**Rotary blister sealing machine with unloading arm**

**Who needs it**
- City and county workshops that pack small goods for local firms. Their staff differ widely in pace and skill.
- They buy by tender and keep a machine for ten years or more. Drive, air and electrical parts must be catalogue items.
- Price matters a good deal: this is a plain, middle-priced machine.

**What it does**
- People load plastic blisters, goods and cards by hand into moulds on a turning table.
- The machine presses and heat-seals each mould, then lifts the packs out and sets them down beyond the table's left edge.

**Targets**
- 200 machines a year
- Sealing area 400 x 270 mm in one stroke, at 2.5 kN or more
- 8 strokes a minute, with 2.5 s for heating and cooling
- One shift a day, about a million strokes a year
- Packs of up to 1 kg a lift

**Moulds (the customer's own)**
- Base board 450 x 300 mm, up to 19 mm thick and at least 10 mm below the mould's top; height 20 to 60 mm; up to 8 kg
- Built-in heating strip: 18 to 36 V, up to 80 A for up to 2 s

**Safety**
- Loading stays open to the hands.
- While a gap is wider than 6 mm, the press may push a hand with no more than 150 N, and 280 N in the first blow.

**Place and supply**
- Indoor packing hall with card dust
- Floor space 1.8 m wide and 1.7 m deep with the arm out; height up to 1.8 m
- Mass up to 350 kg; rolls on its own wheels to another line
- Loading height 750 to 900 mm
- Takes a person leaning on its edge or pushing it with 500 N
- 220 V single phase, up to 5 kW; compressed air at 6 bar

---

**What the brief loads**

Three loads shape the machine. The press pushes with about 3 kN on a mould that stands well away from the table's axis. A person leans on the edge with 500 N; on a table of 600 mm radius that is 300 N m of tilt. Four moulds of 8 kg have to start and stop every few seconds. The hardest demand is not a load: hands work beside an open press.

**How many stations**

A 450 x 300 board needs its inner edge far enough out to clear its neighbours. With four stations that is 225 mm from the axis, and the outer corners lie at 571 mm, so a 1,200 mm disc holds them. Six stations push the inner edge to 390 mm and the disc to about 1,450 mm. With the unloading arm beside it, that overruns the floor space. Four it is: load in front, a second loading place on the right, press at the rear, unload on the left.

The disc is 15 mm phenolic laminate, which insulates the heating terminals. A welded spider of 25 mm square tube carries it. With 500 N on the edge right over one arm, that arm may take 500 x 443 = 222 N m at its root. It then sees about 190 MPa at the weakest section, the hole of the inner jack screw; its steel yields at 235.

**Where the press force goes**

If the table carried the stroke alone, 3 kN at 380 mm would put 1,140 N m on the spindle and 3,000 x 238 / 2 = 357 N m on each of two arms: about 290 MPa, more than their steel bears. So the press is a C-frame whose lower jaw reaches under the table. Four jack screws at each station pass 0.4 mm over two acetal pads and land on them under load, at 0.75 kN each. The screws are set one by one, which takes up the spider's welding distortion.

A four-post press would also close the force path, but its posts would stand among the moulds and in the loader's way.

The frame is two 4 mm cheeks, 350 mm apart over their outsides, with a column 265 mm deep. The column bends under 3 kN x 388 mm = 1,160 N m. Over a section modulus of 93,600 mm3 that is 12 MPa, and 14 with the direct pull; the lower jaw, 150 mm high, sees about 16. A casting would add mass and a pattern for no gain; at 200 a year, laser-cut plate needs no tooling.

**Pressing evenly**

A 63 mm cylinder gives 1.9 kN at 6 bar, too little. An 80 mm one gives 5,027 mm2 x 0.6 = 3.0 kN, rated at 2.8 after friction. Its 200 mm stroke serves moulds from 20 to 60 mm.

Two 25 mm rods guide the ram. Their sleeves and the cylinder's spigot sit in one plate that is faced and bored in one set-up, so the welded head need not be accurate. The piston rod floats by 1 mm in its flange and can't fight the guides.

The 450 x 300 platen hangs on six springs of 27 N/mm, each preloaded to 240 N. At 3 kN they give (3,000 - 1,440) / 162 = 9.6 mm of the 12 available, so the platen settles on a mould that isn't quite level.

**A press that closes gently**

A tunnel guard that passes 60 mm moulds also passes an arm. A light curtain round the table would stop the machine at every reach of the loader, and two-hand buttons take the hands that should be loading.

So the force is taken away instead. The cap side of the cylinder stays open to the air while the ram, about 21 kg, sinks by its weight against 0.2 bar: 202 - 0.02 x 4,536 = 111 N. A fail-safe sensor sees a collar on the guide rod when the facing is 3 mm over the mould. Only then can a double safety valve let in 6 bar. If a hand stops the platen higher up, no pressure follows, and the ram lifts again. For opening, a sealed regulator gives 0.75 bar: 0.075 x 4,536 - 202 = 138 N.

**Turning the table**

The step takes 1.6 s. A Geneva wheel would peak at about 5.2 rad/s2 and start with a jolt. A roller-cam indexer peaks at 5.53 x 1.57 / 1.6² = 3.4 rad/s2 and locks the table in its dwell. With an estimated 11 kg m2 that asks 37 N m of an indexer rated at 90.

The cam turns at 28 rpm, driven by a 0.37 kW motor through a 50:1 worm gearbox. At the camshaft the table needs at most 37 x 1.73 / 2.93 = 22 N m; the gearmotor gives about 84. A safety coupling trips at 120 N m in a jam. Two 32009 taper roller bearings take weight and tilt: 300 N m is under 4 kN a bearing.

**Lifting the packs out**

An ordinary cylinder of 450 mm stroke would be about a metre long when extended. A magnetically coupled rodless slide does it within a 600 mm beam, at 188 N. A twin-rod cylinder lifts by 90 mm with 280 N. Six 25 mm cups at 0.5 bar of vacuum hold 6 x 491 x 0.05 = 147 N against a 10 N pack.

A handwheel sets the arm over a range of 100 mm for other moulds. Slots in the left cheek set it fore and aft, the swivel post its angle and the backbone's slots its reach.

**Current to a moving mould**

A copper shoe under each station rides onto a sprung brush only at the press; the return runs through the centre post to a slip ring. At 80 A the 23 mm brush face carries 19 A/cm2. An isolating transformer keeps the circuit at 18 to 36 V. Both poles are insulated from the frame.

**Rim, cabinet and pinch points**

A 1,260 mm stainless rim surrounds the table. Filler plates close it to 3 mm at the column, and three aluminium trays keep hands from the jack screws; the front one comes off for cleaning. The rim's front rests on a steel angle with two M10 bolts 510 mm apart. A lean at its end asks 500 x 861 / 510 = 0.84 kN of one bolt, whose friction holds about 3.

The cabinet is welded square tube, nearly all of it 50 mm, with folded sheet panels. Four arms of the same tube, welded to the corners of its base, set the feet 1 m apart; the front pair lies under the table, the rear pair behind the loaders. With machine and moulds, about 332 kg, on the two feet of one side, the front one takes 3,260 N x (0.875 - 0.26) / 0.95 = 2,100 N. Its arm then bears 2,100 N x 170 mm = 357 N m, or about 78 MPa. Most round parts are turned, laminate parts routed. Nothing needs a mould or a die of its own.

**Lines**

Most valves sit in a box on the left cheek, controls on a backplate in the column. One 30 mm hose carries seven lines to the arm. Four go on through a self-supporting drag chain, and three run along the beam.

**Assembly and service**

Cabinet, C-frame, rim, spider and boom are welded first, and all but the stainless rim are coated. Then come the spindle unit, indexer and gearmotor, transformer, C-frame and pads. The table, built aside, is lowered on its spindle; then follow rim, height slide, press, controls, valves, arm, wiring and covers. Brushes are reached behind the front tray. A push-button valve bleeds the press for service.

**Check against the brief**

- 200 a year: met; no piece needs a mould or a die of its own.
- Sealing area: met, 450 x 300 mm. Force: met by calculation, 2.8 kN.
- Rate: to be tested. 1.6 + 1.1 + 2.5 + 0.6 + 0.9 = 6.7 s, or about 9 a minute. If the ram may close and open at only 0.1 m/s (see hand force), that grows by about 1.7 s to 8.4 s, or 7.1 a minute, a miss; the stroke would then have to be shortened.
- A million strokes a year, ten million in ten years: to be tested, springs and brushes first.
- Packs of 1 kg: met by calculation. Set-down beyond the left edge: met; the slide carries a pack's middle from 380 to 826 mm out, so the inner edge of one 270 mm wide lies 61 mm past the rim.
- Moulds: met for 20 to 60 mm and 8 kg, but all four must have the same height, and the closing sensor is reset for another height.
- Heating: met; 80 A x 36 V = 2.9 kVA from a 3 kVA transformer rated for intermittent duty.
- Hand force, to be measured on every machine: above the mould's top closing is met by calculation, 111 of 150 N. Opening isn't shown: 138 N passes by 8% on an estimated ram mass, so the ram has to be weighed and the regulator sealed to suit. Nor is the first blow: 0.2 m/s x √(75,000 N/m x 20.6 kg) = 250 N leaves out the force that goes on pushing. With it, closing could reach 111 + √(111² + 250²) = 385 N and opening 420, unless the throttled air still holds the ram back. Both speeds have to be worked out again before release; about 0.1 m/s would keep closing just under 280, and opening too if the regulator were sealed at 0.69 bar. A hand can still be held lightly until the ram lifts. Missed at two places. Over the edge of the base board, at least 10 mm lower, the gap is still 13 mm or more when full pressure comes on, so the moulds need a filler there. Over an empty station set for 30 mm moulds, full pressure would come on 33 mm above the table, so every station must carry its mould. Before release the press still needs a second fail-safe sensor, which rides on the platen and lets pressure in only when the mould's own top, not a hand, is within 6 mm; that also covers a closing sensor left set for a taller mould. Its target on the customer's moulds, its place beside the sealing area, its moving cable and whether one is enough under a tilting platen have yet to be worked out, and so has a filler that leaves room for the clamp straps. The model has neither.
- Card dust: to be tested. Panels cover the electrics but aren't sealed, and the cabinet's floor has cooling slots. The front tray comes off for cleaning.
- Floor space: met, about 1.63 m wide with the arm out and 1.53 m deep. Height: met, 1.64 m.
- Mass: met at the specified 267 kg. A sum of the pieces comes nearer 300, so it has to be weighed.
- Wheels: met on a flat floor. On an uneven one, with the moulds on, a castor may carry an estimated 196 kg of its rated 200, so the moulds have to come off before a move. That leaves it about 196 x 300 / (300 + 4 x 8) = 177 kg, to be confirmed once the machine is weighed.
- Loading height: met, 815 mm.
- 500 N lean: met by calculation. Rim and spider hold, the spider with about 190 of 235 MPa. On feet under the cabinet, 304 mm apart, the machine would resist a sideways lean with about 325 N m, or 300 with the arm out, against 239, a thin margin. With its feet 1 m apart it resists with 300 + 2,600 x (0.5 - 0.152) = 1,200 N m, against 500 x (0.63 - 0.5) = 65. A lean on the front asks 500 x (0.63 - 0.075) = 278 of about 950.
- 500 N push: met by calculation. At table height it asks 500 x 0.815 = 408 N m, at the top of the head, 1.56 m up, 780. On feet 304 mm apart the first would rock the machine sideways onto its castors, and the second could tip it over; 1 m apart they resist with 1,200. A push from behind tips it over the front feet, 75 mm before the table's axis. By a sum of the pieces the centre of mass lies about 290 mm behind that axis, so the machine resists with 2,600 x (0.29 + 0.075) = 950 N m, to be confirmed once it is weighed.
- Supply: met; heating takes 14 A x 220 V = 3.1 kVA while the table stands still, and the air is at 6 bar.
- Catalogue parts: met for indexer, gearmotor, coupling, cylinders (the press cylinder with its rod end made to order), valves and switchgear; not shown for the heating transformer with its eight taps, which still needs a catalogue number; missed for made pieces such as spindle, bearing housing, table hub, torque arm, dwell cam, copper shoes, slip ring and return link. Before an offer the buyer has to be asked whether these may be made to drawing, with spares kept for ten years.
- Price: not costed.
- Open loading: met; no guard stands before the front and right-hand stations. Differing pace and skill: to be tried with the workshops' staff; a speed knob and a pause button are there.

design.py (build123d, millimetres) builds the pieces and their assembly, and ends with product, the parts list, where each made piece names the folder of its shop programs. Its other words: bodies: what moves as one, the first standing still; joins: how the copies of a body hold; joints: a tree, each at 0 in the pose drawn; stops: copies that meet at the end of a range; loops: pins that close a linkage; couples: gears, screws, belts and cables; springs: their two ends; cables: drawn only; order: each copy with the way it comes from, and how far; show: about six seconds of the product at work; carries: the load of its use; yearly: how many are made in a year; spec: the ratings, loads, sizes and flows of such a product; drives: what moves each axis; tools: tool points with their payload; unit: two parts of one bought reducer or screw. Part 1 of 6:

FILE: design.py
"""Rotary blister sealing machine: a four-station turntable, an air press in a C-frame and a vacuum unloading arm.

The origin lies on the floor under the table's centre; the column stands at +y, the arm at -x.
"""

import math

from build123d import *


UP, DOWN, LEFT, RIGHT, FRONT, BACK = (0, 0, 1), (0, 0, -1), (-1, 0, 0), (1, 0, 0), (0, -1, 0), (0, 1, 0)
SIDES = (-1, 1)
PITCH = {3: 0.5, 4: 0.7, 5: 0.8, 6: 1, 8: 1.25, 10: 1.5, 12: 1.75}  # ISO metric coarse
CLEAR = {3: 3.4, 4: 4.5, 5: 5.5, 6: 6.6, 8: 9, 10: 11, 12: 13.5}  # ISO 273, medium
NUT = {4: (7, 3.2), 5: (8, 4.7), 6: (10, 5.2), 8: (13, 6.8), 10: (16, 8.4), 12: (18, 10.8)}  # ISO 4032: across flats, height
RIVET_NUT = {5: (7, 9), 6: (9, 11), 8: (11, 13)}  # flush head: hole, length as set
CLINCH_HOLE = 5.4  # self-clinching nut M4
FINE = 1.5  # pitch of the M16, M20, M32 and M40 threads
SUNK = 2.24  # ISO 10642: head across, in thread diameters
WASHER_T, LOCK_T, M10_WASHER = 1.6, 0.7, (10.5, 20, 2)
SPRING_WASHER = {6: (6.4, 14, 1.5), 8: (8.4, 18, 2)}  # DIN 6796, pressed flat: bore, diameter, thickness
LEAD_IN = 0.5
TIGHT = 0.03  # interference of a pressed seat
FIT = 0.04  # clearance of a pilot or a keyed seat, taken off the shaft
VENT = 4
FINGER = 26  # ISO 13854 asks 25 between parts that pass each other


def cos(angle):
    return math.cos(math.radians(angle))


def sin(angle):
    return math.sin(math.radians(angle))


def polar(radius, angles):
    return [(radius * cos(a), radius * sin(a)) for a in angles]


def radial(angle):
    return cos(angle), sin(angle), 0


def corners(a, b):
    return [(i * a, j * b) for i in SIDES for j in SIDES]


def both_sides(points):
    return [(s * x, y) for s in SIDES for x, y in points]


# ---------------------------------------------------------------- cabinet
CAB_W, CAB_L = 660, 1000
CAB_Y0, CAB_Z0, DECK = -100, 90, 590
CAB_Y1, CAB_YM = CAB_Y0 + CAB_L, CAB_Y0 + CAB_L / 2
TUBE, TUBE_WALL = 50, 1.5
DECK_T, FLOOR_T, SHEET_T = 2, 1.2, 1.5
RAIL_X = (CAB_W - TUBE) / 2
RAIL_YS = (CAB_Y0 + TUBE / 2, CAB_Y1 - TUBE / 2)
SILL, LINTEL = CAB_Z0 + TUBE, DECK - DECK_T - TUBE  # the openings lie between them
POST_H, POST_Z = LINTEL - SILL, (LINTEL + SILL) / 2
TOP_CROSS_YS, BASE_CROSS_YS = (175, 625), (400, 650)
STRIP_W, STRIP_DEPTH, STRIP_POST = 100, 18, 40
STRIP_X = CAB_W / 2 - STRIP_DEPTH
GROMMET_ZS, GROMMET_HOLE = (189, 509), 26
BREAKER_Z, BREAKER_WINDOW, BREAKER_EARS = 360, (55, 46), 38
KNOB_Z, KNOB_HOLE = 287, 10
MAINS_Z, MAINS_SCREWS = 251, 18
PANEL_T, PANEL_GAP, PANEL_LIP, PANEL_SCREW = 1.2, 1.5, 12, 17
TAB_L, TAB_W, TAB_T = 30, 24, 5
END_OPENING, LEFT_OPENING = CAB_W - 2 * TUBE, CAB_L - 2 * TUBE
RIGHT_OPENING = LEFT_OPENING - STRIP_W - STRIP_POST
CASTOR_X, CASTOR_Y, CASTOR_D, CASTOR_TRAIL = 300, 445, 70, 24
FOOT_X, FOOT_LIFT, FOOT_ARM = 500, 12, 200  # the feet stand on arms outside the cabinet, so that a push can't tip it
BOSS_D, BOSS_PROUD, BOSS_THREAD = 20, 4, 36
LEG_TOP = CAB_Z0 - BOSS_PROUD
TRANSFORMER_AT, TRANSFORMER_FEET = (70, 525), corners(80, 70)
FUSE_AT, FUSE_FEET, FUSE_L, CT_AT, CT_FEET = (0, 310), [(-22, 0), (22, 0)], 120, (75, 310), [(-35, 0), (35, 0)]  # in the heating leads
UNIT_FOOT, LEAD_RISE = 4, 40  # their feet, and the leads' height over the floor
EARTH_AT, CHEEK_EARTH, PANEL_EARTH = (240, 60), (720, 1130), (-110, -135)  # in the floor, the left cheek and the control panel
LOOM_HOLES, LOOM_HOLE = [(-90, 810), (90, 810)], 80

# ---------------------------------------------------------------- rim
RIM_D, RIM_Z0, RIM_Z1, RIM_T = 1260, 612, 815, 1.2
RIM_GAP = 24  # degrees to each side of the column, where the skin is open
FILLER_X = 178  # a plate closes each gap up to here, 3 short of the cheek
HOOP, HOOP_WALL = 20, 1.5
HOOP_R = RIM_D / 2 - RIM_T - HOOP / 2
FRONT_STUD_L, REAR_STUD_L, FRONT_STUD_Y, REAR_STUD_X = 40, 85, -123, 296
FRONT_STUD_X, REAR_STUD_Y = math.sqrt(HOOP_R**2 - FRONT_STUD_Y**2), math.sqrt(HOOP_R**2 - REAR_STUD_X**2)
FRONT_STUDS, REAR_STUDS = [(s * FRONT_STUD_X, FRONT_STUD_Y) for s in SIDES], [(s * REAR_STUD_X, REAR_STUD_Y) for s in SIDES]
OUTRIGGER_L, OUTRIGGER_LEG, OUTRIGGER_T, OUTRIGGER_BOLT_X = 1256, 50, 4, 255
CRUSH_TUBE, OUTRIGGER_TUBE, SWIVEL_TUBE = (14, 2.5), (18, 3), (22, 4)  # sleeves that keep bolts from crushing a tube: diameter, wall
TRAY_R, TRAY_T, TRAY_SEAM_Y, TRAY_GAP, TRAY_TONGUE = 628, 1.5, -131, 1, 6  # three trays close the rim from below and keep hands from the jack screws
TRAY_DROP, TRAY_NOTCH, TRAY_NOTCH_R = RIM_Z0 - DECK, 30, 610  # their lips stand on deck and outrigger; the hoop covers the notches for the rim's studs
SIDE_TRAY_SCREWS, FRONT_TRAY_SCREWS = polar(HOOP_R, (-2, 26, 54)), polar(HOOP_R, (-76, -48, -20))  # into the bottom hoop
SIDE_TRAY_POST, FRONT_TRAY_POST, TRAY_POST_D = (525, -122), (420, -140), 7.1  # standoffs on the outrigger
TRAY_SCREWS, TRAY_POSTS = both_sides(SIDE_TRAY_SCREWS) + both_sides(FRONT_TRAY_SCREWS), both_sides([SIDE_TRAY_POST]) + both_sides([FRONT_TRAY_POST])
STATION_BOX_ANGLE, STATION_BOX, STATION_BOX_Z, STATION_LID = -43, (68, 170, 48), 724, 30
STATION_ARCH, STATION_KNOCKOUT, STATION_GLAND_Z = (44, 12), 22, 18  # the seam's arch in each end: diameter, rise
SHELF_W, SHELF_DEPTH, SHELF_T, SHELF_SCREWS = 150, 66, 2, [(58, -60), (58, 60)]
SHELF_STRIP, SHELF_ARC, SHELF_BOLT_ANGLES = 22, 13.6, (-5.5, 5.5)  # the strip that holds it on the rim: height, degrees
SHELF_BOLT_Z = STATION_BOX_Z - SHELF_T - SHELF_STRIP / 2

# ---------------------------------------------------------------- table
STATIONS = (0, 90, 180, 270)
DISC_D, DISC_T, TABLE_Z = 1200, 15, 815
DISC_Z = TABLE_Z - DISC_T
BAR, BAR_WALL, BAR_OFFSET, BAR_REACH = 25, 2, 130, 540  # the spider
SPIDER_Z = DISC_Z - BAR
JACK_DROP, JACK_L = 25, 35  # jack screws under the bars, each set with a feeler gauge to its pad and locked
SPIDER_PLATE, SPIDER_PLATE_T, SHOE_WINDOW = 300, 6, 34
FLAGS, FLAG_L, FLAG_Z = polar(150, (45, 135, 225, 315)), 60, 710  # a bolt under the spider plate for each station; the station sensor sees its head
HUB_D, HUB_BOSS, HUB_SPIGOT, HUB_Z, CAP_H = 120, 70, 60, 728, 22
HUB_TOP, HUB_CIRCLE = TABLE_Z - 3, 47.5
HUB_BOLTS, HUB_DOWELS, CAP_BOLTS = polar(HUB_CIRCLE, range(0, 360, 60)), polar(HUB_CIRCLE, (210, 330)), polar(HUB_CIRCLE, (30, 150, 270))
HUB_SCREW_Z, HUB_SCREW_WAYS = 748, (RIGHT, FRONT)  # two M10 set screws at right angles, one on the key
POST_R, POST_TOP, POST_STUD = 105, 39, 38
POST_NUT, POST_WASHER_T, POST_BUSH = 6.5, 1.5, (18, 1.5, 11, 4)  # the centre post's bushes: flange and sleeve
SHOE_Z, SHOE_D, SHOE_STEM, SHOE_THREAD = 752, 36, 16, 16
SHOE_TOP = DISC_Z - POST_WASHER_T - POST_NUT - SPRING_WASHER[8][2]
RING_R, RING_W, RING_T, RING_CARRIER_T = 70, 26, 4, 8
RING_EAR, RING_EAR_R, RING_EAR_ANGLES = 18, 92, (45, 135, 225, 315)
RING_SCREWS = polar(RING_EAR_R, RING_EAR_ANGLES)
RING_Z = SPIDER_Z - SPIDER_PLATE_T - RING_CARRIER_T - RING_T
RETURN_AT, RETURN_D, RETURN_HOLE, RETURN_STRAP, CAP_POCKET = (0, HUB_CIRCLE), 12, 16, (14, 3), (26, 20, 12)  # copper from centre post to slip ring
RETURN_Z = TABLE_Z + CAP_POCKET[2] - POST_BUSH[1] - POST_NUT - RETURN_STRAP[1]
RETURN_L, RETURN_THREAD = RETURN_Z - RING_Z - RING_T, 14
# The customer's mould is about 30 high; the straps bear on the edge of its base board, which is 19 thick at most
CLAMP_L, CLAMP_W, CLAMP_T, CLAMP_SLOT = 168, 25, 8, (25, 135)
CLAMP_SIDE, CLAMP_TOE, CLAMP_STUD, CLAMP_HEEL, CLAMP_TILT = 292, 308, 385, 158, 8.5

# ---------------------------------------------------------------- table drive
DRIVE_W, DRIVE_YS, DRIVE_T = 280, (-95, 195), 10
DRIVE_TOP = DECK + DRIVE_T
DRIVE_BOLTS = [(s * 122, y) for s in SIDES for y in (-25, 125)]
PILLAR_D, PILLAR_H, PILLAR_SPIGOT, PILLARS = 22, 140, (16, 6), [(s * 82, y) for s in SIDES for y in (-25, 110)]
PILLAR_THREAD, SPACER_D = 22, 20
HOUSING_D, HOUSING_FLANGE, HOUSING_FLANGE_T, HOUSING_ZS = 92, 140, 14, (591, 722)
HOUSING_BOLTS = polar(59, (45, 135, 225, 315))
BEARING_BORE, BEARING_D, BEARING_W, BEARING_ZS = 45, 75, 20, (614, 690)  # 32009, back to back
SEAL_W, SEAL_Z = 8, 713
SPINDLE_ZS, SPINDLE_TAIL, SPINDLE_THREAD, SPINDLE_COLLAR, SPINDLE_NOSE = (542, 790), 30, 40, 55, 40
TAIL_KEY, NOSE_KEY = (8, 7, 32, 4, 560), (12, 8, 45, 5, 760)  # DIN 6885: width, height, length, seat depth, z
INDEXER_TOP, INDEXER_H, INDEXER_X, CAM_Y = DECK - PILLAR_H, 130, 70, 70
INDEXER_FLANGE_T, OUTPUT_L, OUTPUT_KEY_Z = 12, 48, INDEXER_TOP + 30
COUPLING_Z, COUPLING_L, COUPLING_D, COUPLING_RING, COUPLING_GRIP = INDEXER_TOP + 12, 116, 80, 100, 37
CAM_Z, CAM_D, CAM_ENDS, DWELL_X = INDEXER_TOP - INDEXER_H / 2, 25, (-196, 105), 100
CAM_KEY = (8, 7, 63, 4)  # DIN 6885: width, height, length, seat depth
GEAR_X, GEAR_W, WORM_OFFSET, GEAR_RATIO = -152, 84, 50, 50
GEAR_BOLTS = polar(42.5, (45, 135, 225, 315))  # size 50 worm gearbox: M8 on 85, spigot 70
TORQUE_ARM, TORQUE_T = 110, 4
TORQUE_X = GEAR_X + GEAR_W / 2
SPACER_L = -INDEXER_X - TORQUE_X - TORQUE_T
DWELL_R, DWELL_T, DWELL_LOBE = 35, 6, 60
SENSOR_GAP, SENSOR_L, SENSOR_STANDOFF, SENSOR_SCREWS = 2, 53, 18, [(-20, -20), (-20, 20)]  # the sensors' faces stand off their brackets
SWITCH_RING_ZS = (INDEXER_TOP + 29, INDEXER_TOP + 37)  # the coupling's ring, which lifts 2 when it trips
SENSOR_HOLE, SENSOR_SLOT, SENSOR_LEG, SENSOR_NUT = 12.5, (25, 35), 48, 6
SENSOR_REACHES = (DWELL_X + DWELL_T / 2 - INDEXER_X, SWITCH_RING_ZS[0] - INDEXER_TOP)  # the middle of the dwell cam; the ring's lower edge, so that the ring leaves the sensor as it lifts
DWELL_Y, OVERLOAD_Y = (y + SENSOR_GAP + SENSOR_STANDOFF for y in (CAM_Y + DWELL_R, COUPLING_RING / 2))
BRUSH_ANGLE = 60
BRUSHES = [(0, POST_R, SHOE_Z), (*polar(RING_R, [BRUSH_ANGLE])[0], RING_Z)]  # station shoe and slip ring
BRUSH_D, HOLDER_D, BRUSH_LEADS = 25, 32, [(0, POST_R), *polar(RING_R + 10, [BRUSH_ANGLE])]
BRUSH_L, BRUSH_SHELF_T, BRUSH_PILLARS = 104, 12, [(-50, 105), (90, 75)]
BRUSH_SHELF, BRUSH_SHELF_AT, BRUSH_SHELF_H, LEAD_BUSH = (190, 98), (30, 81), 70, 14
SENSOR_LEAD, SENSOR_LEAD_HOLE = (112, 92), 24  # the station sensor's cable, through drive plate and deck
BRUSH_SHELF_Z = DRIVE_TOP + BRUSH_SHELF_H

# ---------------------------------------------------------------- C-frame
FRAME_W, CHEEK_T = 350, 4
INSIDE = FRAME_W - 2 * CHEEK_T
HEAD_Y, HEAD_Z0, HEAD_Z1 = 200, 1220, 1560
THROAT_Y, THROAT_BEVEL, THROAT_BLEND, THROAT_T, THROAT_SET = 635, 80, 45, 2, 3
JAW = [(THROAT_Y, 820), (603, 788), (560, 788), (560, 765), (535, 740), (205, 740), (205, DECK)]  # under the table, 25 or more clear of the spider's bars
THROAT_PLUG_AT, THROAT_PLUG_HOLE = (87, 1064), 20  # a spare cable entry
HEAD_PLATE_T, FACE_T, TIE = 8, 4, 25
RIB, RIB_YS = (25, 8, 302), (285, 484)  # behind the height slide
HEAD_RIB, HEAD_RIB_DY, HEAD_RIB_HOLE = (6, 50), 74, 22  # across the head plate, before and behind the cylinder
FOOT_BAR, FOOT_BAR_YS, FOOT_BOLT_YS = (40, 10), (215, 870), (240, 560, 810)
FOOT_BAR_X = (INSIDE - FOOT_BAR[0]) / 2
ANVIL, ANVIL_WALL, ANVIL_YS = 40, 3, (260, 500)
PAD_L, PAD_T, PAD_GAP, PAD_SCREW, PAD_BORE, PAD_SEAT, PAD_RAMP = 330, 15, 0.4, 75, 13, 6, 3
PAD_Z = SPIDER_Z - JACK_DROP - PAD_GAP - PAD_T
TOP_OPENING, BACK_OPENING = CAB_Y1 - TIE - HEAD_Y - FACE_T, HEAD_Z1 - DECK - 2 * TIE
SUPPLY_SCREWS, CHECK_SCREWS = [(441, 1473), (441, 1523)], [(538, 1271), (538, 1311)]
CHECK_AT = tuple((a + b) / 2 for a, b in zip(*CHECK_SCREWS))
VALVE_BOX_D, VALVE_BOX_YS, VALVE_BOX_ZS, DOOR_BORDER = 145, (655, 900), (1057, 1553), 22
VALVE_BOX_YM, VALVE_BOX_ZM = sum(VALVE_BOX_YS) / 2, sum(VALVE_BOX_ZS) / 2
VALVE_BOX_W, VALVE_BOX_H = VALVE_BOX_YS[1] - VALVE_BOX_YS[0], VALVE_BOX_ZS[1] - VALVE_BOX_ZS[0]
DOOR_OPENING = (VALVE_BOX_H - 2 * DOOR_BORDER, VALVE_BOX_W - 2 * DOOR_BORDER)
DOOR_LIP, DOOR_PIVOT, DOOR_SWING = 20, (-85, -12), 104  # the concealed pivots, from the middle of the door's face
PIVOT_BUSH, DOG_POINT = (14, DOOR_BORDER - SHEET_T + PANEL_GAP - 0.2), (5.5, 4.3)  # ISO 4028 M8
PULL_Y, PULL, PULL_CUTOUT = 58, (92, 28), (84, 22)
PULL_DEPTH, PULL_LEDGE = 22, 5
CATCH_AT, CATCH, CATCH_BRACKET_L = (0, 80), (16, 22), 54
HOSE_AT, HOSE_D, HOSE_HOLE, HOSE_RISE, HOSE_WAY, FEED_AT = (-232, 772), 30, 40, 7, (0, -cos(30), sin(30)), (-247, 767)
MANIFOLD_AT, MANIFOLD_SCREWS = (780, 1240), [(-65, 0), (65, 0)]
EJECTOR_AT, EJECTOR_SCREWS = (712, 1455), [(0, -22), (0, 22)]
BLEED_AT, BLEED_SCREWS = (745, 1400), [(0, -17), (0, 17)]
DUMP_AT, DUMP_SCREWS, FITTING_L = (FEED_AT[1], 1132), [(-27, 0), (27, 0)], 15
EXHAUSTS, SILENCER_D, SILENCER_L = [(-242, 675), (-200, FEED_AT[1]), (-200, 812)], 16, 24  # of ejector, dump valve and manifold, in the valve box's floor
CHEEK_WAYS, CHEEK_WAY = [(690, 1310), (860, 1480)], 44  # tubes and wires into the valve box
AIR_UNIT_AT, AIR_UNIT_SCREWS = (791, 806), [(-6, 36), (-6, 58)]
BACKPLATE_Y, BACKPLATE_Z, BACKPLATE = 664, 900, (330, 460, 2)
BACKPLATE_SCREWS = corners(INSIDE / 2 - PANEL_SCREW, 200)
DIN_ZS, DIN_L, DIN_SCREW, DIN_H = (1050, 900, 750), 270, 125, 7.5  # EN 60715 rail, 35 wide
DIN_Y = BACKPLATE_Y + BACKPLATE[2]
DUCT, DUCT_WALL, DUCT_Y, DUCT_ZS, COLUMN_DUCT = (25, 30, 400), 1.5, 295, (1429, 1395), (800, 1300)  # on the right cheek: mains, signals, and mains down the column
DUCT_X = (INSIDE - DUCT[0]) / 2

# ---------------------------------------------------------------- control panel and guard
CONSOLE, CONSOLE_Z = (324, 328, 2), 1393
CONSOLE_SCREWS = corners(156, 157)
CONSOLE_WINDOW = (298, 306)
SCREEN_AT, SCREEN, SCREEN_CUTOUT = (37, 22), (215, 161), (197, 143)
METER_AT, METER, METER_CUTOUT = (-110, 74), (70, 42), (66, 38)
SELECTOR_AT, LAMP_AT, GREEN_AT, STOP_AT = (-110, -19), (124, 138), (-54, -78), (124, -78)
FUSES_AT, FUSE_HOLE, BUTTON_HOLE = [(-110, 138), (6, 138)], 12, 22  # IEC 60947 22 mm devices
CONTACT_BLOCK = (30, 48, BUTTON_HOLE)
GUARD_W, GUARD_ZS, GUARD_T, GUARD_BAR = 410, (945, 1227), 5, (30, 1.5)
GUARD_POST, GUARD_POST_ZS, GUARD_Y, POST_LIP, POST_CORNER = 30, (1091, 1331), 198, 2.2, 2
GUARD_X = (FRAME_W + GUARD_POST) / 2
GUARD_SCREW_ZS, GUARD_SLOT_ZS, POST_SCREW_ZS = (1108, 1185), (1060, 1185), (1240, 1320)

# ---------------------------------------------------------------- press
PRESS_Y, PRESS_DOWN, PRESS_UP = 380, 125, 75
PRESS_BORE, PRESS_ROD, CYLINDER_W, CYLINDER_H, CYLINDER_CAP = 80, 25, 95, 328, 44
CYLINDER_BOLTS, CYLINDER_SPIGOT = corners(36, 36), 45  # ISO 15552, bore 80
CYLINDER_Z = HEAD_Z0 + HEAD_PLATE_T
GUIDE_PLATE, GUIDE_WING_T = (290, 98, 9.5), 8
GUIDE_PLATE_Z = HEAD_Z0 - GUIDE_PLATE[2]
GUIDE_X, GUIDE_D, GUIDE_L = 100, 25, 330
SLEEVE_D, SLEEVE_DROP, SLEEVE_FLANGE, SLEEVE_FLANGE_T, BUSH = 43, 62, 66, 14, (28, 25)
SLEEVE_WAY, SPIGOT_WAY = 72, 47  # in the head plate, which touches neither sleeves nor spigot
SLEEVE_Z = GUIDE_PLATE_Z + GUIDE_WING_T
SLEEVE_SCREWS = polar(27.5, (30, 150, 270))
COLLAR_D, COLLAR_H = 45, 15
PLATEN, FACING_T, FACING_Z = (450, 300, 12), 22, 942
PLATEN_TOP = FACING_Z + FACING_T + PLATEN[2]
CARRIER, SPRING_L, FLOAT = (440, 300, 15), 63, 12
CARRIER_Z = PLATEN_TOP + SPRING_L
CARRIER_TOP = CARRIER_Z + CARRIER[2]
SPRINGS = [(x, y) for x in (-163, 0, 163) for y in (-114, 114)]
SPRING_D, SPRING_WIRE, SPRING_COILS, SPRING_FREE = 28, 4, 7, 72
STUD_BODY, STUD_GUIDE, STUD_HOLE = 18, 12, 12.5
FACING_SCREWS = corners(208, 135)
FLANGE_D, FLANGE_H, FLANGE_SCREWS = 66, 22, polar(26, (45, 135, 225, 315))
ROD_THREAD, ROD_NUT, ROD_FLOAT, ROD_END_PLAY = 12, (36, 8), 1, 0.2  # the piston rod's floating end, DIN 1804 M20 x 1.5

# ---------------------------------------------------------------- safe closing
# The station is open, so the platen closes by its own weight, too gently to crush a hand; the cylinder gets pressure only when the gap is too narrow for a finger
MOULD_H, MOULD_HS, SAFE_GAP = 30, (20, 60), 3  # the mould's height as set, its range, and the gap over it at which the pressure comes on
COLLAR_Z = SLEEVE_Z + SLEEVE_FLANGE_T + PRESS_DOWN
CLOSED_Z = COLLAR_Z - (FACING_Z - TABLE_Z) + SAFE_GAP - CYLINDER_Z  # the collar's lower edge over the head plate at that gap, less the mould's height
HEAD_BRACKET, HEAD_BRACKET_SLOT = (30, CLOSED_Z + MOULD_HS[1] + 12.5, 4), CLOSED_Z + MOULD_HS[0]  # the slot's lower end is the setting for the lowest mould
CLOSING_ANGLE = 135  # the closing sensor stands this way from the left guide rod, clear of the collar's slit and screw
REGULATOR_AT, REGULATOR, REGULATOR_NECK, BACK_VALVE = (48, 492), 48, 52, (30, 44)  # from its ports to its bracket; the back-pressure valve's width and length
SAFETY_VALVE_AT, SAFETY_VALVE, SAFETY_VALVE_SCREWS, SAFETY_SILENCER = (-90, 507), (80, 50, 120), [(0, -38), (0, 38)], (24, 12)

# ---------------------------------------------------------------- height slide
SLIDE_Y, SLIDE_Z, SLIDE_W, SLIDE_T, SLIDE_L, SLIDE_PLAY = 340, 1415, 80, 25, 206, 0.05  # the rail on the left cheek
SLIDE_X, SLIDE_TOP = -(FRAME_W + SLIDE_T) / 2, SLIDE_Z + SLIDE_L / 2
SLIDE_FOOT, SLIDE_BOLTS = (14, 60), corners(22, 90)
SLIDE_SLOT_YS = (SLIDE_Y + SLIDE_BOLTS[0][0], 462)
HEIGHT_UP, HEIGHT_DOWN = 45, 55
SADDLE, SADDLE_X = (20, 110, 150), SLIDE_X - SLIDE_T / 2 - SLIDE_PLAY
GIB, GIB_BOLTS, GIB_SET_DZ, GIB_SIDE = (18, 24), corners(47.5, 62), (-35, 0, 35), 0.2
SLIDE_LOCKS, SLIDE_LOCK_L = [(-22, 50), (22, 50)], 25  # in the saddle; they draw both gibs tight against the rail
GIB_SET_X = (SLIDE_T - SLIDE_FOOT[0]) / 2 + SLIDE_PLAY
LIFT_NUT_D, LIFT_NUT_XS, LIFT_NUT_SLOT = 22, (-31, 9), 22.5
END_CAP, END_CAP_SCREW = (SLIDE_T, 42, 14), 15
THRUST_D, THRUST_H, THRUST_RACE, THRUST_PLAY = 21, 5, 1.5, 0.2  # ball thrust bearing F12-21M
SCREW_D, SCREW_L, SCREW_FLANGE_D, SCREW_FLANGE, SHANK_L, JOURNAL_D, JOURNAL_L, JOURNAL_FLAT = 12, 166, 20, 4, 42, 10, 40, 1
SCREW_RELIEF = (-5, -1)
WHEEL_HUB, HANDWHEEL_D, WHEEL_ANGLE = (22, 18), 75, 200

# ---------------------------------------------------------------- arm, in its own frame: u along the beam, v across it
BOOM_Z, BOOM_YS, BOOM_WALL, TUBE_CAP_T = SLIDE_Z, (-31, 390), 3, 2
PIVOT = (SADDLE_X - SADDLE[0] - TUBE / 2, 15)
CLIP_Y, CLIP_DROP, CLIP_ANGLE = 185, 26, 18  # holds the hose under the boom
ARM_ANGLE = -8
ARM = Pos(*PIVOT) * Rot(0, 0, ARM_ANGLE)
SWIVEL_D, SWIVEL_T, SWIVEL_POST = 88, 8, 45
BACKBONE_US, BACKBONE_Z, BACKBONE_SLOTS, BEAM_BOLTS = (-285, 63), 1228, [(-90, 26), (-265, -150)], (-75, -240)
HEAD_SLOT = 18  # in the backbone's rear wall, for the screws' heads
SWIVEL_L = BOOM_Z - TUBE - 2 * SWIVEL_T - BACKBONE_Z
BEAM_US, BEAM_Z, BEAM_H, BEAM_T = (-631, -31), 1222, 75, 15
END_T, SLIDER_L, SLIDER_T, TRAVERSE = 25, 70, 40, 450
END_US = (BEAM_US[0] + END_T / 2, BEAM_US[1] - END_T / 2)
BEAM_V = -TUBE / 2 - BEAM_T  # its front face
ROD_V, SLIDER_V = BEAM_V - SLIDER_T / 2, BEAM_V - SLIDER_T
END_SCREW_DZ, COVER_SCREW_DZ, COVER_T, COVER_DEPTH = 12, 16, 1, 22
COVER_HOLE = 4.8  # ISO 273 coarse, since four bends lie between the cover's holes
CARRIAGE_U, CARRIAGE_T, CARRIAGE_ZS, SLIDER_SCREWS = -93, 12, (995, 1276), corners(22, 12)
CARRIAGE_V = SLIDER_V - CARRIAGE_T
CARRIAGE_GROOVE, CARRIAGE_GROOVE_ZS = (4, 2), (1145, 1200)
TRAVERSE_REED_US = (CARRIAGE_U - TRAVERSE, CARRIAGE_U)  # under the beam, beside the slider's magnet at each end
LIFT, LIFT_BODY, LIFT_ZS, LIFT_RODS, LIFT_SCREW_ZS = 90, (62, 25), (992, 1150), 14, (1009, 1130)
LIFT_V = CARRIAGE_V - LIFT_BODY[1] / 2
TOOL_T, TOOL_SCREW = 12, 24
CUP_PLATE, CUP_PLATE_AT, CUP_PLATE_Z, CUP_ROW, CUP_SLOT = (250, 345, 6), (-88, -113), 969, 73, 300
CUP_PLATE_TOP = CUP_PLATE_Z + CUP_PLATE[2]
CUPS = [(CUP_PLATE_AT[0] + s * CUP_ROW, v) for s, row in zip(SIDES, ((-215, -130, 15), (-215, -130, -37))) for v in row]
CUP_DROP, STEM_TOP, SPLITTER_AT = 48, 26, (-60, 0, 1084)
LINES_U, LINES_V, LINES_RISE = -198, -253, 10  # the bundle of lines along the cup plate's outer and front edge
TIE_BAND, TIE_SPAN, TIE_HOLE, BUNDLE_D = (3.5, 1), 18, 4, 14.5
PLATE_TIES = [(u, LINES_V, 90) for u in (-45, -90, -135)] + [(LINES_U, v, 0) for v in (-190, -120, -50)]  # u, v, the tie's heading, across the bundle
LINK_PITCH, LINK_H, LINK_W, LINK_WALL, LINK_BEND, CHAIN_V = 42, 35, 38, 3, 50, -79
CHAIN_START = (-139, 1297)
CHAIN_HEADINGS = [184] * 2 + [181] * 5 + [178, 134, 89, 45, 4, 0, -1, -1] + [-4] * 7 + [-46, -90]
CHAIN_PINS = [(CHAIN_START[0] + LINK_PITCH * sum(map(cos, CHAIN_HEADINGS[:k])), CHAIN_START[1] + LINK_PITCH * sum(map(sin, CHAIN_HEADINGS[:k]))) for k in range(len(CHAIN_HEADINGS) + 1)]
MOVING_END_SCREWS = [(CARRIAGE_U + du, CARRIAGE_V + CARRIAGE_T / 2) for du in (-14, 4)]
CHAIN_BLOCK, CHAIN_BLOCK_AT = (58, 40, 20), (-27, CHAIN_V)
CHAIN_BLOCK_SCREWS, FIXED_END_SCREWS = [(END_US[1] + du, ROD_V - 9) for du in (-6, 6)], [(-22, CHAIN_V + dv) for dv in (-6, 6)]
CHAIN_BLOCK_Z = BEAM_Z + BEAM_H / 2


# ================================================================ features
def block(xs, ys, zs, mode=Mode.ADD):
    """A box between two values on each axis."""
    with Locations(tuple(sum(span) / 2 for span in (xs, ys, zs))):
        Box(*(abs(b - a) for a, b in (xs, ys, zs)), mode=mode)


def about(size, middle=0):
    return middle - size / 2, middle + size / 2


def pins(points, way, d, length, mode=Mode.ADD):
    """Cylinders that start at the points and run along the way."""
    with Locations(*(Plane(p, z_dir=way) for p in points)):
        Cylinder(d / 2, length, align=(Align.CENTER, Align.CENTER, Align.MIN), mode=mode)


def holes(points, way, d, depth):
    pins(points, way, d, depth, Mode.SUBTRACT)


def drilled(points, way, d, depth):
    """Blind holes that end in a 118 degree point."""
    holes(points, way, d, depth)
    with Locations(*(Plane(p, z_dir=way).offset(depth) for p in points)):
        Cone(d / 2, 0, 0.3 * d, align=(Align.CENTER, Align.CENTER, Align.MIN), mode=Mode.SUBTRACT)


def tapped(points, way, m, depth):
    """Blind threads, drilled three pitches deeper."""
    holes(points, way, m, depth)
    drilled(points, way, round(m - PITCH[m], 1), depth + 3 * PITCH[m])


def countersunk(points, way, m, depth):
    holes(points, way, CLEAR[m], depth)
    with Locations(*(Plane(p, z_dir=way) for p in points)):
        Cone(SUNK * m / 2, 0, SUNK * m / 2, align=(Align.CENTER, Align.CENTER, Align.MIN), mode=Mode.SUBTRACT)


def circles(points, d):
    """Round holes in the current sketch."""
    with Locations(*points):
        Circle(d / 2, mode=Mode.SUBTRACT)


def level(points, z):
    return [(x, y, z) for x, y in points]


def moved(points, by):
    return [tuple(a + b for a, b in zip(p, by)) for p in points]


def half_section(outline, lead_in=LEAD_IN, sharp=()):
    """The sketch of a round piece from its (diameter, z) corners, anticlockwise, with a chamfer on each outer edge."""
    points = [Vector(d / 2, z) for d, z in outline]
    edges = [p for a, p, b in zip(points[-1:] + points, points, points[1:] + points[:1])
             if p.X and (p - a).normalized().cross((b - p).normalized()).Z > 0.9 and min((p - a).length, (b - p).length) > 1.5 * lead_in and (2 * p.X, p.Y) not in sharp]
    with BuildSketch(Plane.XZ) as section:
        Polygon(*points, align=None)
        if lead_in:
            chamfer([v for v in section.vertices() if any((Vector(v) - p).length < 1e-6 for p in edges)], lead_in)
    return section.sketch


def tube_section(size, wall, plane=Plane.YZ):
    with BuildSketch(plane) as section:
        RectangleRounded(size, size, wall + 1)
        RectangleRounded(size - 2 * wall, size - 2 * wall, 1, mode=Mode.SUBTRACT)
    return section.sketch


def folded(plane, line, t, radius=None):
    """The section of a bent sheet from its middle line; the inside radius is one thickness unless given."""
    with BuildSketch(plane) as section:
        with BuildLine():
            FilletPolyline(*line, radius=(radius or t) + t / 2)
        trace(line_width=t)
    return section.sketch


def thread(d, start, way, length, male=False, pitch=None):
    """A thread of a bought unit, or a planned one between two made pieces."""
    return {"male": male, "d": d, "pitch": pitch or PITCH[d], "from": list(start), "to": [a + length * b for a, b in zip(start, way)]}


# ================================================================ cabinet
def tube_length(size, wall, length, vent=False):
    """A square-cut tube along x; one that welding closes gets a vent."""
    with BuildPart() as tube:
        extrude(tube_section(size, wall), length / 2, both=True)
        if vent:
            holes([(0, 0, -size / 2)], UP, VENT, wall)
    return tube.part


def mitred_rail(length, points, way, d, depth=TUBE_WALL):
    """A frame rail along x, mitred at both ends, with its long face toward -y and one row of holes."""
    with BuildPart() as rail:
        extrude(tube_section(TUBE, TUBE_WALL), length / 2, both=True)
        for s in SIDES:
            split(bisect_by=Plane((s * (length - TUBE) / 2, 0, 0), z_dir=(s, 1, 0)), keep=Keep.BOTTOM)
        holes(points, way, d, depth)
    return rail.part


def make_base_side_rail():
    return mitred_rail(CAB_L, [(s * CASTOR_Y, RAIL_X - CASTOR_X, -TUBE / 2) for s in SIDES], UP, BOSS_D + 0.2, TUBE)


def make_base_end_rail():
    return mitred_rail(CAB_W, [(0, 0, -TUBE / 2)], UP, VENT)


def make_foot_arm():
    """Welded to the side rail in line with the end rail; carries a foot's boss near its outer end (+x)."""
    with BuildPart() as tube:
        add(tube_length(TUBE, TUBE_WALL, FOOT_ARM, vent=True))
        holes([(FOOT_X - (CAB_W + FOOT_ARM) / 2, 0, -TUBE / 2)], UP, BOSS_D + 0.2, TUBE)
    return tube.part


def make_top_side_rail():
    """Drilled twice for a rim stud and its sleeve, so that it serves both sides; the spare hole is its vent."""
    studs = [(s * (REAR_STUD_Y - CAB_YM), RAIL_X - REAR_STUD_X) for s in SIDES]
    with BuildPart() as rail:
        add(mitred_rail(CAB_L, level(studs, TUBE / 2), DOWN, CLEAR[8]))
        holes(level(studs, -TUBE / 2), UP, CRUSH_TUBE[0] + 0.5, TUBE_WALL)
    return rail.part


def make_top_front_rail():
    bolts = [(s * OUTRIGGER_BOLT_X, -TUBE / 2, 0) for s in SIDES]
    with BuildPart() as rail:
        add(mitred_rail(CAB_W, bolts, BACK, CLEAR[10]))
        holes(moved(bolts, (0, TUBE, 0)), FRONT, OUTRIGGER_TUBE[0] + 0.5, TUBE_WALL)
    return rail.part


def sleeve(d, wall, length):
    with BuildPart() as tube:
        with BuildSketch():
            Circle(d / 2)
            Circle(d / 2 - wall, mode=Mode.SUBTRACT)
        extrude(amount=length)
    return tube.part


def make_crush_sleeve():
    return sleeve(*CRUSH_TUBE, TUBE - TUBE_WALL)


def make_outrigger_sleeve():
    return sleeve(*OUTRIGGER_TUBE, TUBE - TUBE_WALL)


def make_top_rear_rail():
    return mitred_rail(CAB_W, [(0, TUBE / 2, 0)], FRONT, VENT)


def make_corner_post():
    return tube_length(TUBE, TUBE_WALL, POST_H, vent=True)


def make_strip_post():
    return tube_length(STRIP_POST, TUBE_WALL, POST_H, vent=True)


def make_cross_rail():
    return tube_length(TUBE, TUBE_WALL, END_OPENING, vent=True)


def make_leg_boss():
    """Welded through both walls of a base side rail or a foot arm; takes the M12 stem of a castor or a foot."""
    with BuildPart() as boss:
        pins([(0, 0, 0)], UP, BOSS_D, BOSS_PROUD + TUBE)
        tapped([(0, 0, 0)], UP, 12, BOSS_THREAD)
    return boss.part


def make_deck():
    with BuildPart() as deck:
        with BuildSketch():
            with Locations((0, CAB_YM)):
                RectangleRounded(CAB_W - 4, CAB_L - 4, 3)
            circles([(0, 0)], BEARING_D)
            circles(PILLARS, PILLAR_D + 4)
            circles(BRUSH_LEADS, 40)
            circles([SENSOR_LEAD], SENSOR_LEAD_HOLE)
            circles(DRIVE_BOLTS + BRUSH_PILLARS + [(s * FOOT_BAR_X, y) for s in SIDES for y in FOOT_BOLT_YS], CLEAR[10])
            circles(REAR_STUDS, CLEAR[8])
            circles(LOOM_HOLES, LOOM_HOLE)
        extrude(amount=-DECK_T)
    return deck.part


def make_cabinet_floor():
    with BuildPart() as floor:
        with BuildSketch():
            RectangleRounded(END_OPENING + 16, LEFT_OPENING - 2, 3)
            circles(moved(TRANSFORMER_FEET, (TRANSFORMER_AT[0], TRANSFORMER_AT[1] - CAB_YM)), CLEAR[8])
            circles([(EARTH_AT[0], EARTH_AT[1] - CAB_YM)], CLEAR[6])
            circles(moved(moved(FUSE_FEET, FUSE_AT) + moved(CT_FEET, CT_AT), (0, -CAB_YM)), CLEAR[5])
            with Locations((GEAR_X, -100)), GridLocations(20, 0, 8, 1):  # cooling air for motor and transformer
                SlotOverall(120, 6, rotation=90, mode=Mode.SUBTRACT)
        extrude(amount=FLOOR_T)
    return floor.part


def make_mains_strip():
    """The recessed channel that carries cord entry, terminals, speed knob and breaker; z = 0 is the floor."""
    y, x = (STRIP_W - SHEET_T) / 2, -SHEET_T / 2
    with BuildPart() as strip:
        extrude(folded(Plane.XY.offset(POST_Z), [(STRIP_DEPTH - 3, -y), (x, -y), (x, y), (STRIP_DEPTH - 3, y)], SHEET_T), POST_H / 2 - 0.5, both=True)
        with BuildSketch(Plane.YZ):
            with Locations(*((0, z) for z in GROMMET_ZS)):
                Circle(GROMMET_HOLE / 2)
            with Locations((0, BREAKER_Z)):
                Rectangle(*BREAKER_WINDOW)
            with Locations((0, KNOB_Z)):
                Circle(KNOB_HOLE / 2 + 0.25)
            with Locations(*((s * dy, z) for s in SIDES for dy, z in ((BREAKER_EARS, BREAKER_Z), (MAINS_SCREWS, MAINS_Z)))):
                Circle(CLEAR[4] / 2)
        extrude(amount=-SHEET_T, mode=Mode.SUBTRACT)
    return strip.part


def make_panel_tab():
    """Welded at x = 0 into the corner of an opening; a panel's screw goes into it."""
    with BuildPart() as tab:
        with BuildSketch() as outline:
            Rectangle(TAB_L, TAB_W, align=(Align.MIN, Align.CENTER))
            fillet(outline.vertices().group_by(Axis.X)[-1], 6)
            circles([(PANEL_SCREW, 0)], 5)
        extrude(amount=-TAB_T)
    return tab.part


def panel_screws(length, width):
    return corners(length / 2 - PANEL_SCREW, width / 2 - PANEL_SCREW)


def flush_panel(length, width):
    """A cover for an opening of that size, its face at z = 0, stiffened by a lip along each side."""
    y = width / 2 - PANEL_GAP - PANEL_T / 2
    with BuildPart() as panel:
        extrude(folded(Plane.YZ, [(-y, -PANEL_LIP), (-y, -PANEL_T / 2), (y, -PANEL_T / 2), (y, -PANEL_LIP)], PANEL_T), length / 2 - PANEL_GAP, both=True)
        holes(level(panel_screws(length, width), 0), DOWN, CLEAR[5], PANEL_T)
    return panel.part


def make_end_panel():
    return flush_panel(END_OPENING, POST_H)


def make_left_panel():
    return flush_panel(LEFT_OPENING, POST_H)


def make_right_panel():
    return flush_panel(RIGHT_OPENING, POST_H)


# ================================================================ rim
def make_outrigger():
    """One angle across the cabinet's front rail that carries the rim; its heel lies on the x axis. A lean of 500 N asks 0.9 kN of a bolt whose friction holds 3."""
    t = OUTRIGGER_T
    with BuildPart() as angle:
        extrude(folded(Plane.YZ, [(-t / 2, -OUTRIGGER_LEG), (-t / 2, -t / 2), (-OUTRIGGER_LEG, -t / 2)], t, radius=5), OUTRIGGER_L / 2, both=True)
        fillet(angle.edges().filter_by(Axis.Y).group_by(Axis.Z)[0], 15)
        holes([(s * OUTRIGGER_BOLT_X, 0, LINTEL + TUBE / 2 - DECK) for s in SIDES], FRONT, CLEAR[10], t)
        for places, m in ((FRONT_STUDS, 8), (TRAY_POSTS, 5)):
            holes(level(moved(places, (0, -CAB_Y0)), 0), DOWN, CLEAR[m], t)
    return angle.part


def radial_plane(angle):
    return Plane((0, 0, 0), x_dir=(cos(angle), sin(angle), 0), z_dir=(sin(angle), -cos(angle), 0))


def rolled_strip(radius, t, height, start, arc, bolt_angles, bolt_z):
    """A strip that is rolled about the z axis, with radial holes; the radius is its outside."""
    with BuildPart() as strip:
        with BuildSketch(radial_plane(start)):
            with Locations((radius, 0)):
                Rectangle(t, height, align=(Align.MAX, Align.MIN))
        revolve(axis=Axis.Z, revolution_arc=arc)
        for angle in bolt_angles:
            holes(level(polar(radius - 2 * t, [angle]), bolt_z), radial(angle), CLEAR[5], 3 * t)
    return strip.part


RIM_SKIN = (RIM_D / 2, RIM_T, RIM_Z1 - RIM_Z0, 90 + RIM_GAP, 360 - 2 * RIM_GAP, [360 + STATION_BOX_ANGLE + a for a in SHELF_BOLT_ANGLES], SHELF_BOLT_Z - RIM_Z0)
SHELF_BACK = (RIM_D / 2 + SHELF_T, SHELF_T, SHELF_STRIP, -SHELF_ARC / 2, SHELF_ARC, SHELF_BOLT_ANGLES, SHELF_STRIP / 2)
SKIN_END_X, SKIN_END_Y = polar(RIM_D / 2 - RIM_T, [90 - RIM_GAP])[0]


def make_rim_skin():
    return rolled_strip(*RIM_SKIN)


def make_rim_filler():
    """Keeps hands out between the skin's end and the cheek."""
    with BuildPart() as filler:
        block(about(SKIN_END_X - FILLER_X), (0, RIM_Z1 - HOOP - RIM_Z0), (-RIM_T, 0))
    return filler.part


def hoop(gap):
    """A rolled square tube, open by the gap to each side of +y."""
    plane = radial_plane(90 + gap)
    with BuildPart() as ring:
        revolve(tube_section(HOOP, HOOP_WALL, plane.shift_origin(plane.x_dir * HOOP_R)), Axis.Z, 360 - 2 * gap)
    return ring.part


HOOP_SEAM = 0.04  # degrees to each side of the top hoop's butt weld


def make_top_hoop():
    return hoop(HOOP_SEAM)


def make_bottom_hoop():
    """Drilled from below for the rivet nuts of the trays."""
    with BuildPart() as ring:
        add(hoop(RIM_GAP))
        holes(level(TRAY_SCREWS, -HOOP / 2), UP, RIVET_NUT[5][0], HOOP_WALL)
    return ring.part


def side_tray(side):
    """Lies under the hoop and the filler, at z = 0; its lip stands on the deck beside the cheek."""
    t, front = TRAY_T, TRAY_SEAM_Y + TRAY_GAP / 2
    lip = FILLER_X + t / 2
    with BuildPart() as tray:
        extrude(folded(Plane.XZ.offset(-front), [(lip, -TRAY_DROP), (lip, -t / 2), (RIM_D / 2, -t / 2)], t), SKIN_END_Y + RIM_T - front, dir=BACK)
        with BuildSketch():
            Circle(TRAY_R)
            for x, y in (FRONT_STUDS[1], REAR_STUDS[1]):
                with PolarLocations(TRAY_NOTCH_R + TRAY_NOTCH / 2, 1, math.degrees(math.atan2(y, x))):
                    RectangleRounded(TRAY_NOTCH, TRAY_NOTCH, 3, mode=Mode.SUBTRACT)
            circles(SIDE_TRAY_SCREWS, CLEAR[5])
            circles([SIDE_TRAY_POST], TRAY_POST_D)
        extrude(amount=-TRAY_DROP, mode=Mode.INTERSECT)
        if side < 0:
            mirror(about=Plane.YZ, mode=Mode.REPLACE)
    return tray.part


def make_left_tray():
    return side_tray(-1)


def make_right_tray():
    return side_tray(1)

def make_front_tray():
    """Comes off forward, for cleaning and for the brushes; its tongue is folded down on the outrigger, between the side trays."""
    t, rear = TRAY_T, TRAY_SEAM_Y - TRAY_GAP / 2
    lip = rear + TRAY_TONGUE
    with BuildPart() as tray:
        with BuildSketch():
            Circle(TRAY_R)
            split(bisect_by=Plane.XZ.offset(-rear))
            circles(both_sides(FRONT_TRAY_SCREWS), CLEAR[5])
            circles(both_sides([FRONT_TRAY_POST]), TRAY_POST_D)
        extrude(amount=-t)
        extrude(folded(Plane.YZ, [(rear, -t / 2), (lip, -t / 2), (lip, -TRAY_DROP)], t), FILLER_X - TRAY_GAP, both=True)
    return tray.part


def make_station_shelf():
    """Carries the button box; its hollow edge is welded on the strip, and the rim touches the origin."""
    with BuildPart() as shelf:
        with BuildSketch() as outline:
            with Locations((SHELF_DEPTH, 0)):
                Rectangle(SHELF_DEPTH + 6, SHELF_W, align=(Align.MAX, Align.CENTER))
            fillet(outline.vertices().group_by(Axis.X)[-1], 5)
            circles([(-RIM_D / 2, 0)], RIM_D)
            circles(SHELF_SCREWS, CLEAR[4])
        extrude(amount=-SHELF_T)
    return shelf.part


def make_shelf_strip():
    return rolled_strip(*SHELF_BACK)


# ================================================================ C-frame
def cheek(side):
    """A side plate, sketched in the machine's y and z; its origin is the lower rear corner of its inner face."""
    with BuildPart() as plate:
        with BuildSketch(Plane.YZ.shift_origin((0, -CAB_Y1, -DECK))) as outline:
            bevel = [(THROAT_Y - THROAT_BEVEL, HEAD_Z0), (THROAT_Y, HEAD_Z0 - THROAT_BEVEL)]
            Polygon((CAB_Y1, DECK), (CAB_Y1, HEAD_Z1), (HEAD_Y, HEAD_Z1), (HEAD_Y, HEAD_Z0), *bevel, *JAW, align=None)
            fillet([v for v in outline.vertices() if (round(v.X), round(v.Y)) in bevel + JAW[:2]], THROAT_BLEND)
            circles([(GUARD_Y + GUARD_POST / 2, z) for z in POST_SCREW_ZS], CLEAR[6])
            if side > 0:
                circles(SUPPLY_SCREWS + CHECK_SCREWS, CLEAR[4])
            else:
                with Locations(*((sum(SLIDE_SLOT_YS) / 2, SLIDE_Z + z) for _, z in SLIDE_BOLTS[:2])):  # they set the arm fore and aft
                    SlotCenterToCenter(SLIDE_SLOT_YS[1] - SLIDE_SLOT_YS[0], CLEAR[8], mode=Mode.SUBTRACT)
                circles([CHEEK_EARTH], CLEAR[6])
                circles(CHECK_SCREWS[1:], CLEAR[4])  # spare
                circles(moved(AIR_UNIT_SCREWS, AIR_UNIT_AT), CLEAR[5])
                circles(moved(MANIFOLD_SCREWS, MANIFOLD_AT) + moved(EJECTOR_SCREWS, EJECTOR_AT) + moved(DUMP_SCREWS, DUMP_AT) + moved(BLEED_SCREWS, BLEED_AT), 4)
                circles(CHEEK_WAYS, CHEEK_WAY)
        extrude(amount=side * CHEEK_T, dir=RIGHT)
    return plate.part


def make_left_cheek():
    return cheek(-1)


def make_right_cheek():
    return cheek(1)


def make_head_plate():
    """The head's floor, about the press axis. It is clamped between cylinder and guide plate, and needs no facing; the safety valve vents down through it."""
    with BuildPart() as plate:
        with BuildSketch():
            with Locations((0, HEAD_Y + FACE_T - PRESS_Y)):
                Rectangle(INSIDE, THROAT_Y - THROAT_BEVEL - HEAD_Y - FACE_T, align=(Align.CENTER, Align.MIN))
            circles([(0, 0)], SPIGOT_WAY)
            circles(CYLINDER_BOLTS, CLEAR[10])
            circles([(s * GUIDE_X, 0) for s in SIDES], SLEEVE_WAY)
            valve = (SAFETY_VALVE_AT[0], SAFETY_VALVE_AT[1] - PRESS_Y)
            circles([valve], SAFETY_SILENCER[0] + 1)
            circles(moved(SAFETY_VALVE_SCREWS, valve), 5)
        extrude(amount=HEAD_PLATE_T)
    return plate.part


def make_head_bracket():
    """A fork, welded on end to the head plate. One carries the closing sensor, which is set in the slot for the mould's height, the other the regulator."""
    width, height, t = HEAD_BRACKET
    with BuildPart() as bracket:
        with BuildSketch() as outline:
            Rectangle(width, height, align=(Align.CENTER, Align.MIN))
            with Locations((0, height)):
                SlotCenterToCenter(2 * (height - HEAD_BRACKET_SLOT), SENSOR_HOLE, rotation=90, mode=Mode.SUBTRACT)
            fillet(outline.vertices().group_by(Axis.Y)[-1], 3)
        extrude(amount=t)
    return bracket.part


def make_head_rib():
    """Stands on the head plate from cheek to cheek and takes the press force to them; the rod-side air tube passes its hole."""
    with BuildPart() as rib:
        Box(INSIDE, *HEAD_RIB, align=(Align.CENTER, Align.CENTER, Align.MIN))
        holes([(0, -HEAD_RIB[0] / 2, CYLINDER_CAP / 2)], BACK, HEAD_RIB_HOLE, HEAD_RIB[0])
    return rib.part


def make_guide_plate():
    """Locates the cylinder's spigot and both guide sleeves. Only its middle bears, under the cylinder's cap; the wings stand free, so the welded head can't pull the guides askew."""
    length, width, t = GUIDE_PLATE
    with BuildPart() as plate:
        with BuildSketch():
            RectangleRounded(length, width, 8)
            circles([(0, 0)], CYLINDER_SPIGOT + 0.1)
            circles(CYLINDER_BOLTS, CLEAR[10])
            for s in SIDES:
                circles([(s * GUIDE_X, 0)], SLEEVE_D)
                circles(moved(SLEEVE_SCREWS, (s * GUIDE_X, 0)), 5)
        extrude(amount=t)
        for s in SIDES:
            block((s * CYLINDER_W / 2, s * length / 2), about(width), (GUIDE_WING_T, t), Mode.SUBTRACT)
    return plate.part


def make_throat_sheet():
    """Closes the column's front and the bevel under the head; its origin is on the deck."""
    y, top = THROAT_SET + THROAT_T / 2, HEAD_Z0 - DECK + 4
    with BuildPart() as sheet:
        extrude(folded(Plane.YZ, [(y, 0.5), (y, top - THROAT_BEVEL - 2), (y - THROAT_BEVEL - 2, top)], THROAT_T), INSIDE / 2, both=True)
        for s in SIDES:
            block(about(FOOT_BAR[0] + 2, s * FOOT_BAR_X), about(20), (0, FOOT_BAR[1] + 1), Mode.SUBTRACT)
        holes([(THROAT_PLUG_AT[0], THROAT_SET, THROAT_PLUG_AT[1] - DECK)], BACK, THROAT_PLUG_HOLE, THROAT_T)
    return sheet.part


def make_head_face():
    with BuildPart() as face:
        with BuildSketch():
            with Locations((0, (HEAD_Z0 + HEAD_Z1) / 2 - CONSOLE_Z)):
                Rectangle(INSIDE, HEAD_Z1 - HEAD_Z0)
            with Locations((0, 2)):
                RectangleRounded(*CONSOLE_WINDOW, 5, mode=Mode.SUBTRACT)
            circles(CONSOLE_SCREWS, 4)
        extrude(amount=-FACE_T)
    return face.part


def make_tie_tube():
    return tube_length(TIE, BAR_WALL, INSIDE, vent=True)


def make_anvil():
    with BuildPart() as anvil:
        extrude(tube_section(ANVIL, ANVIL_WALL), INSIDE / 2, both=True)
        holes([(s * PAD_SCREW, 0, ANVIL / 2) for s in SIDES], DOWN, RIVET_NUT[6][0], ANVIL_WALL)
    return anvil.part
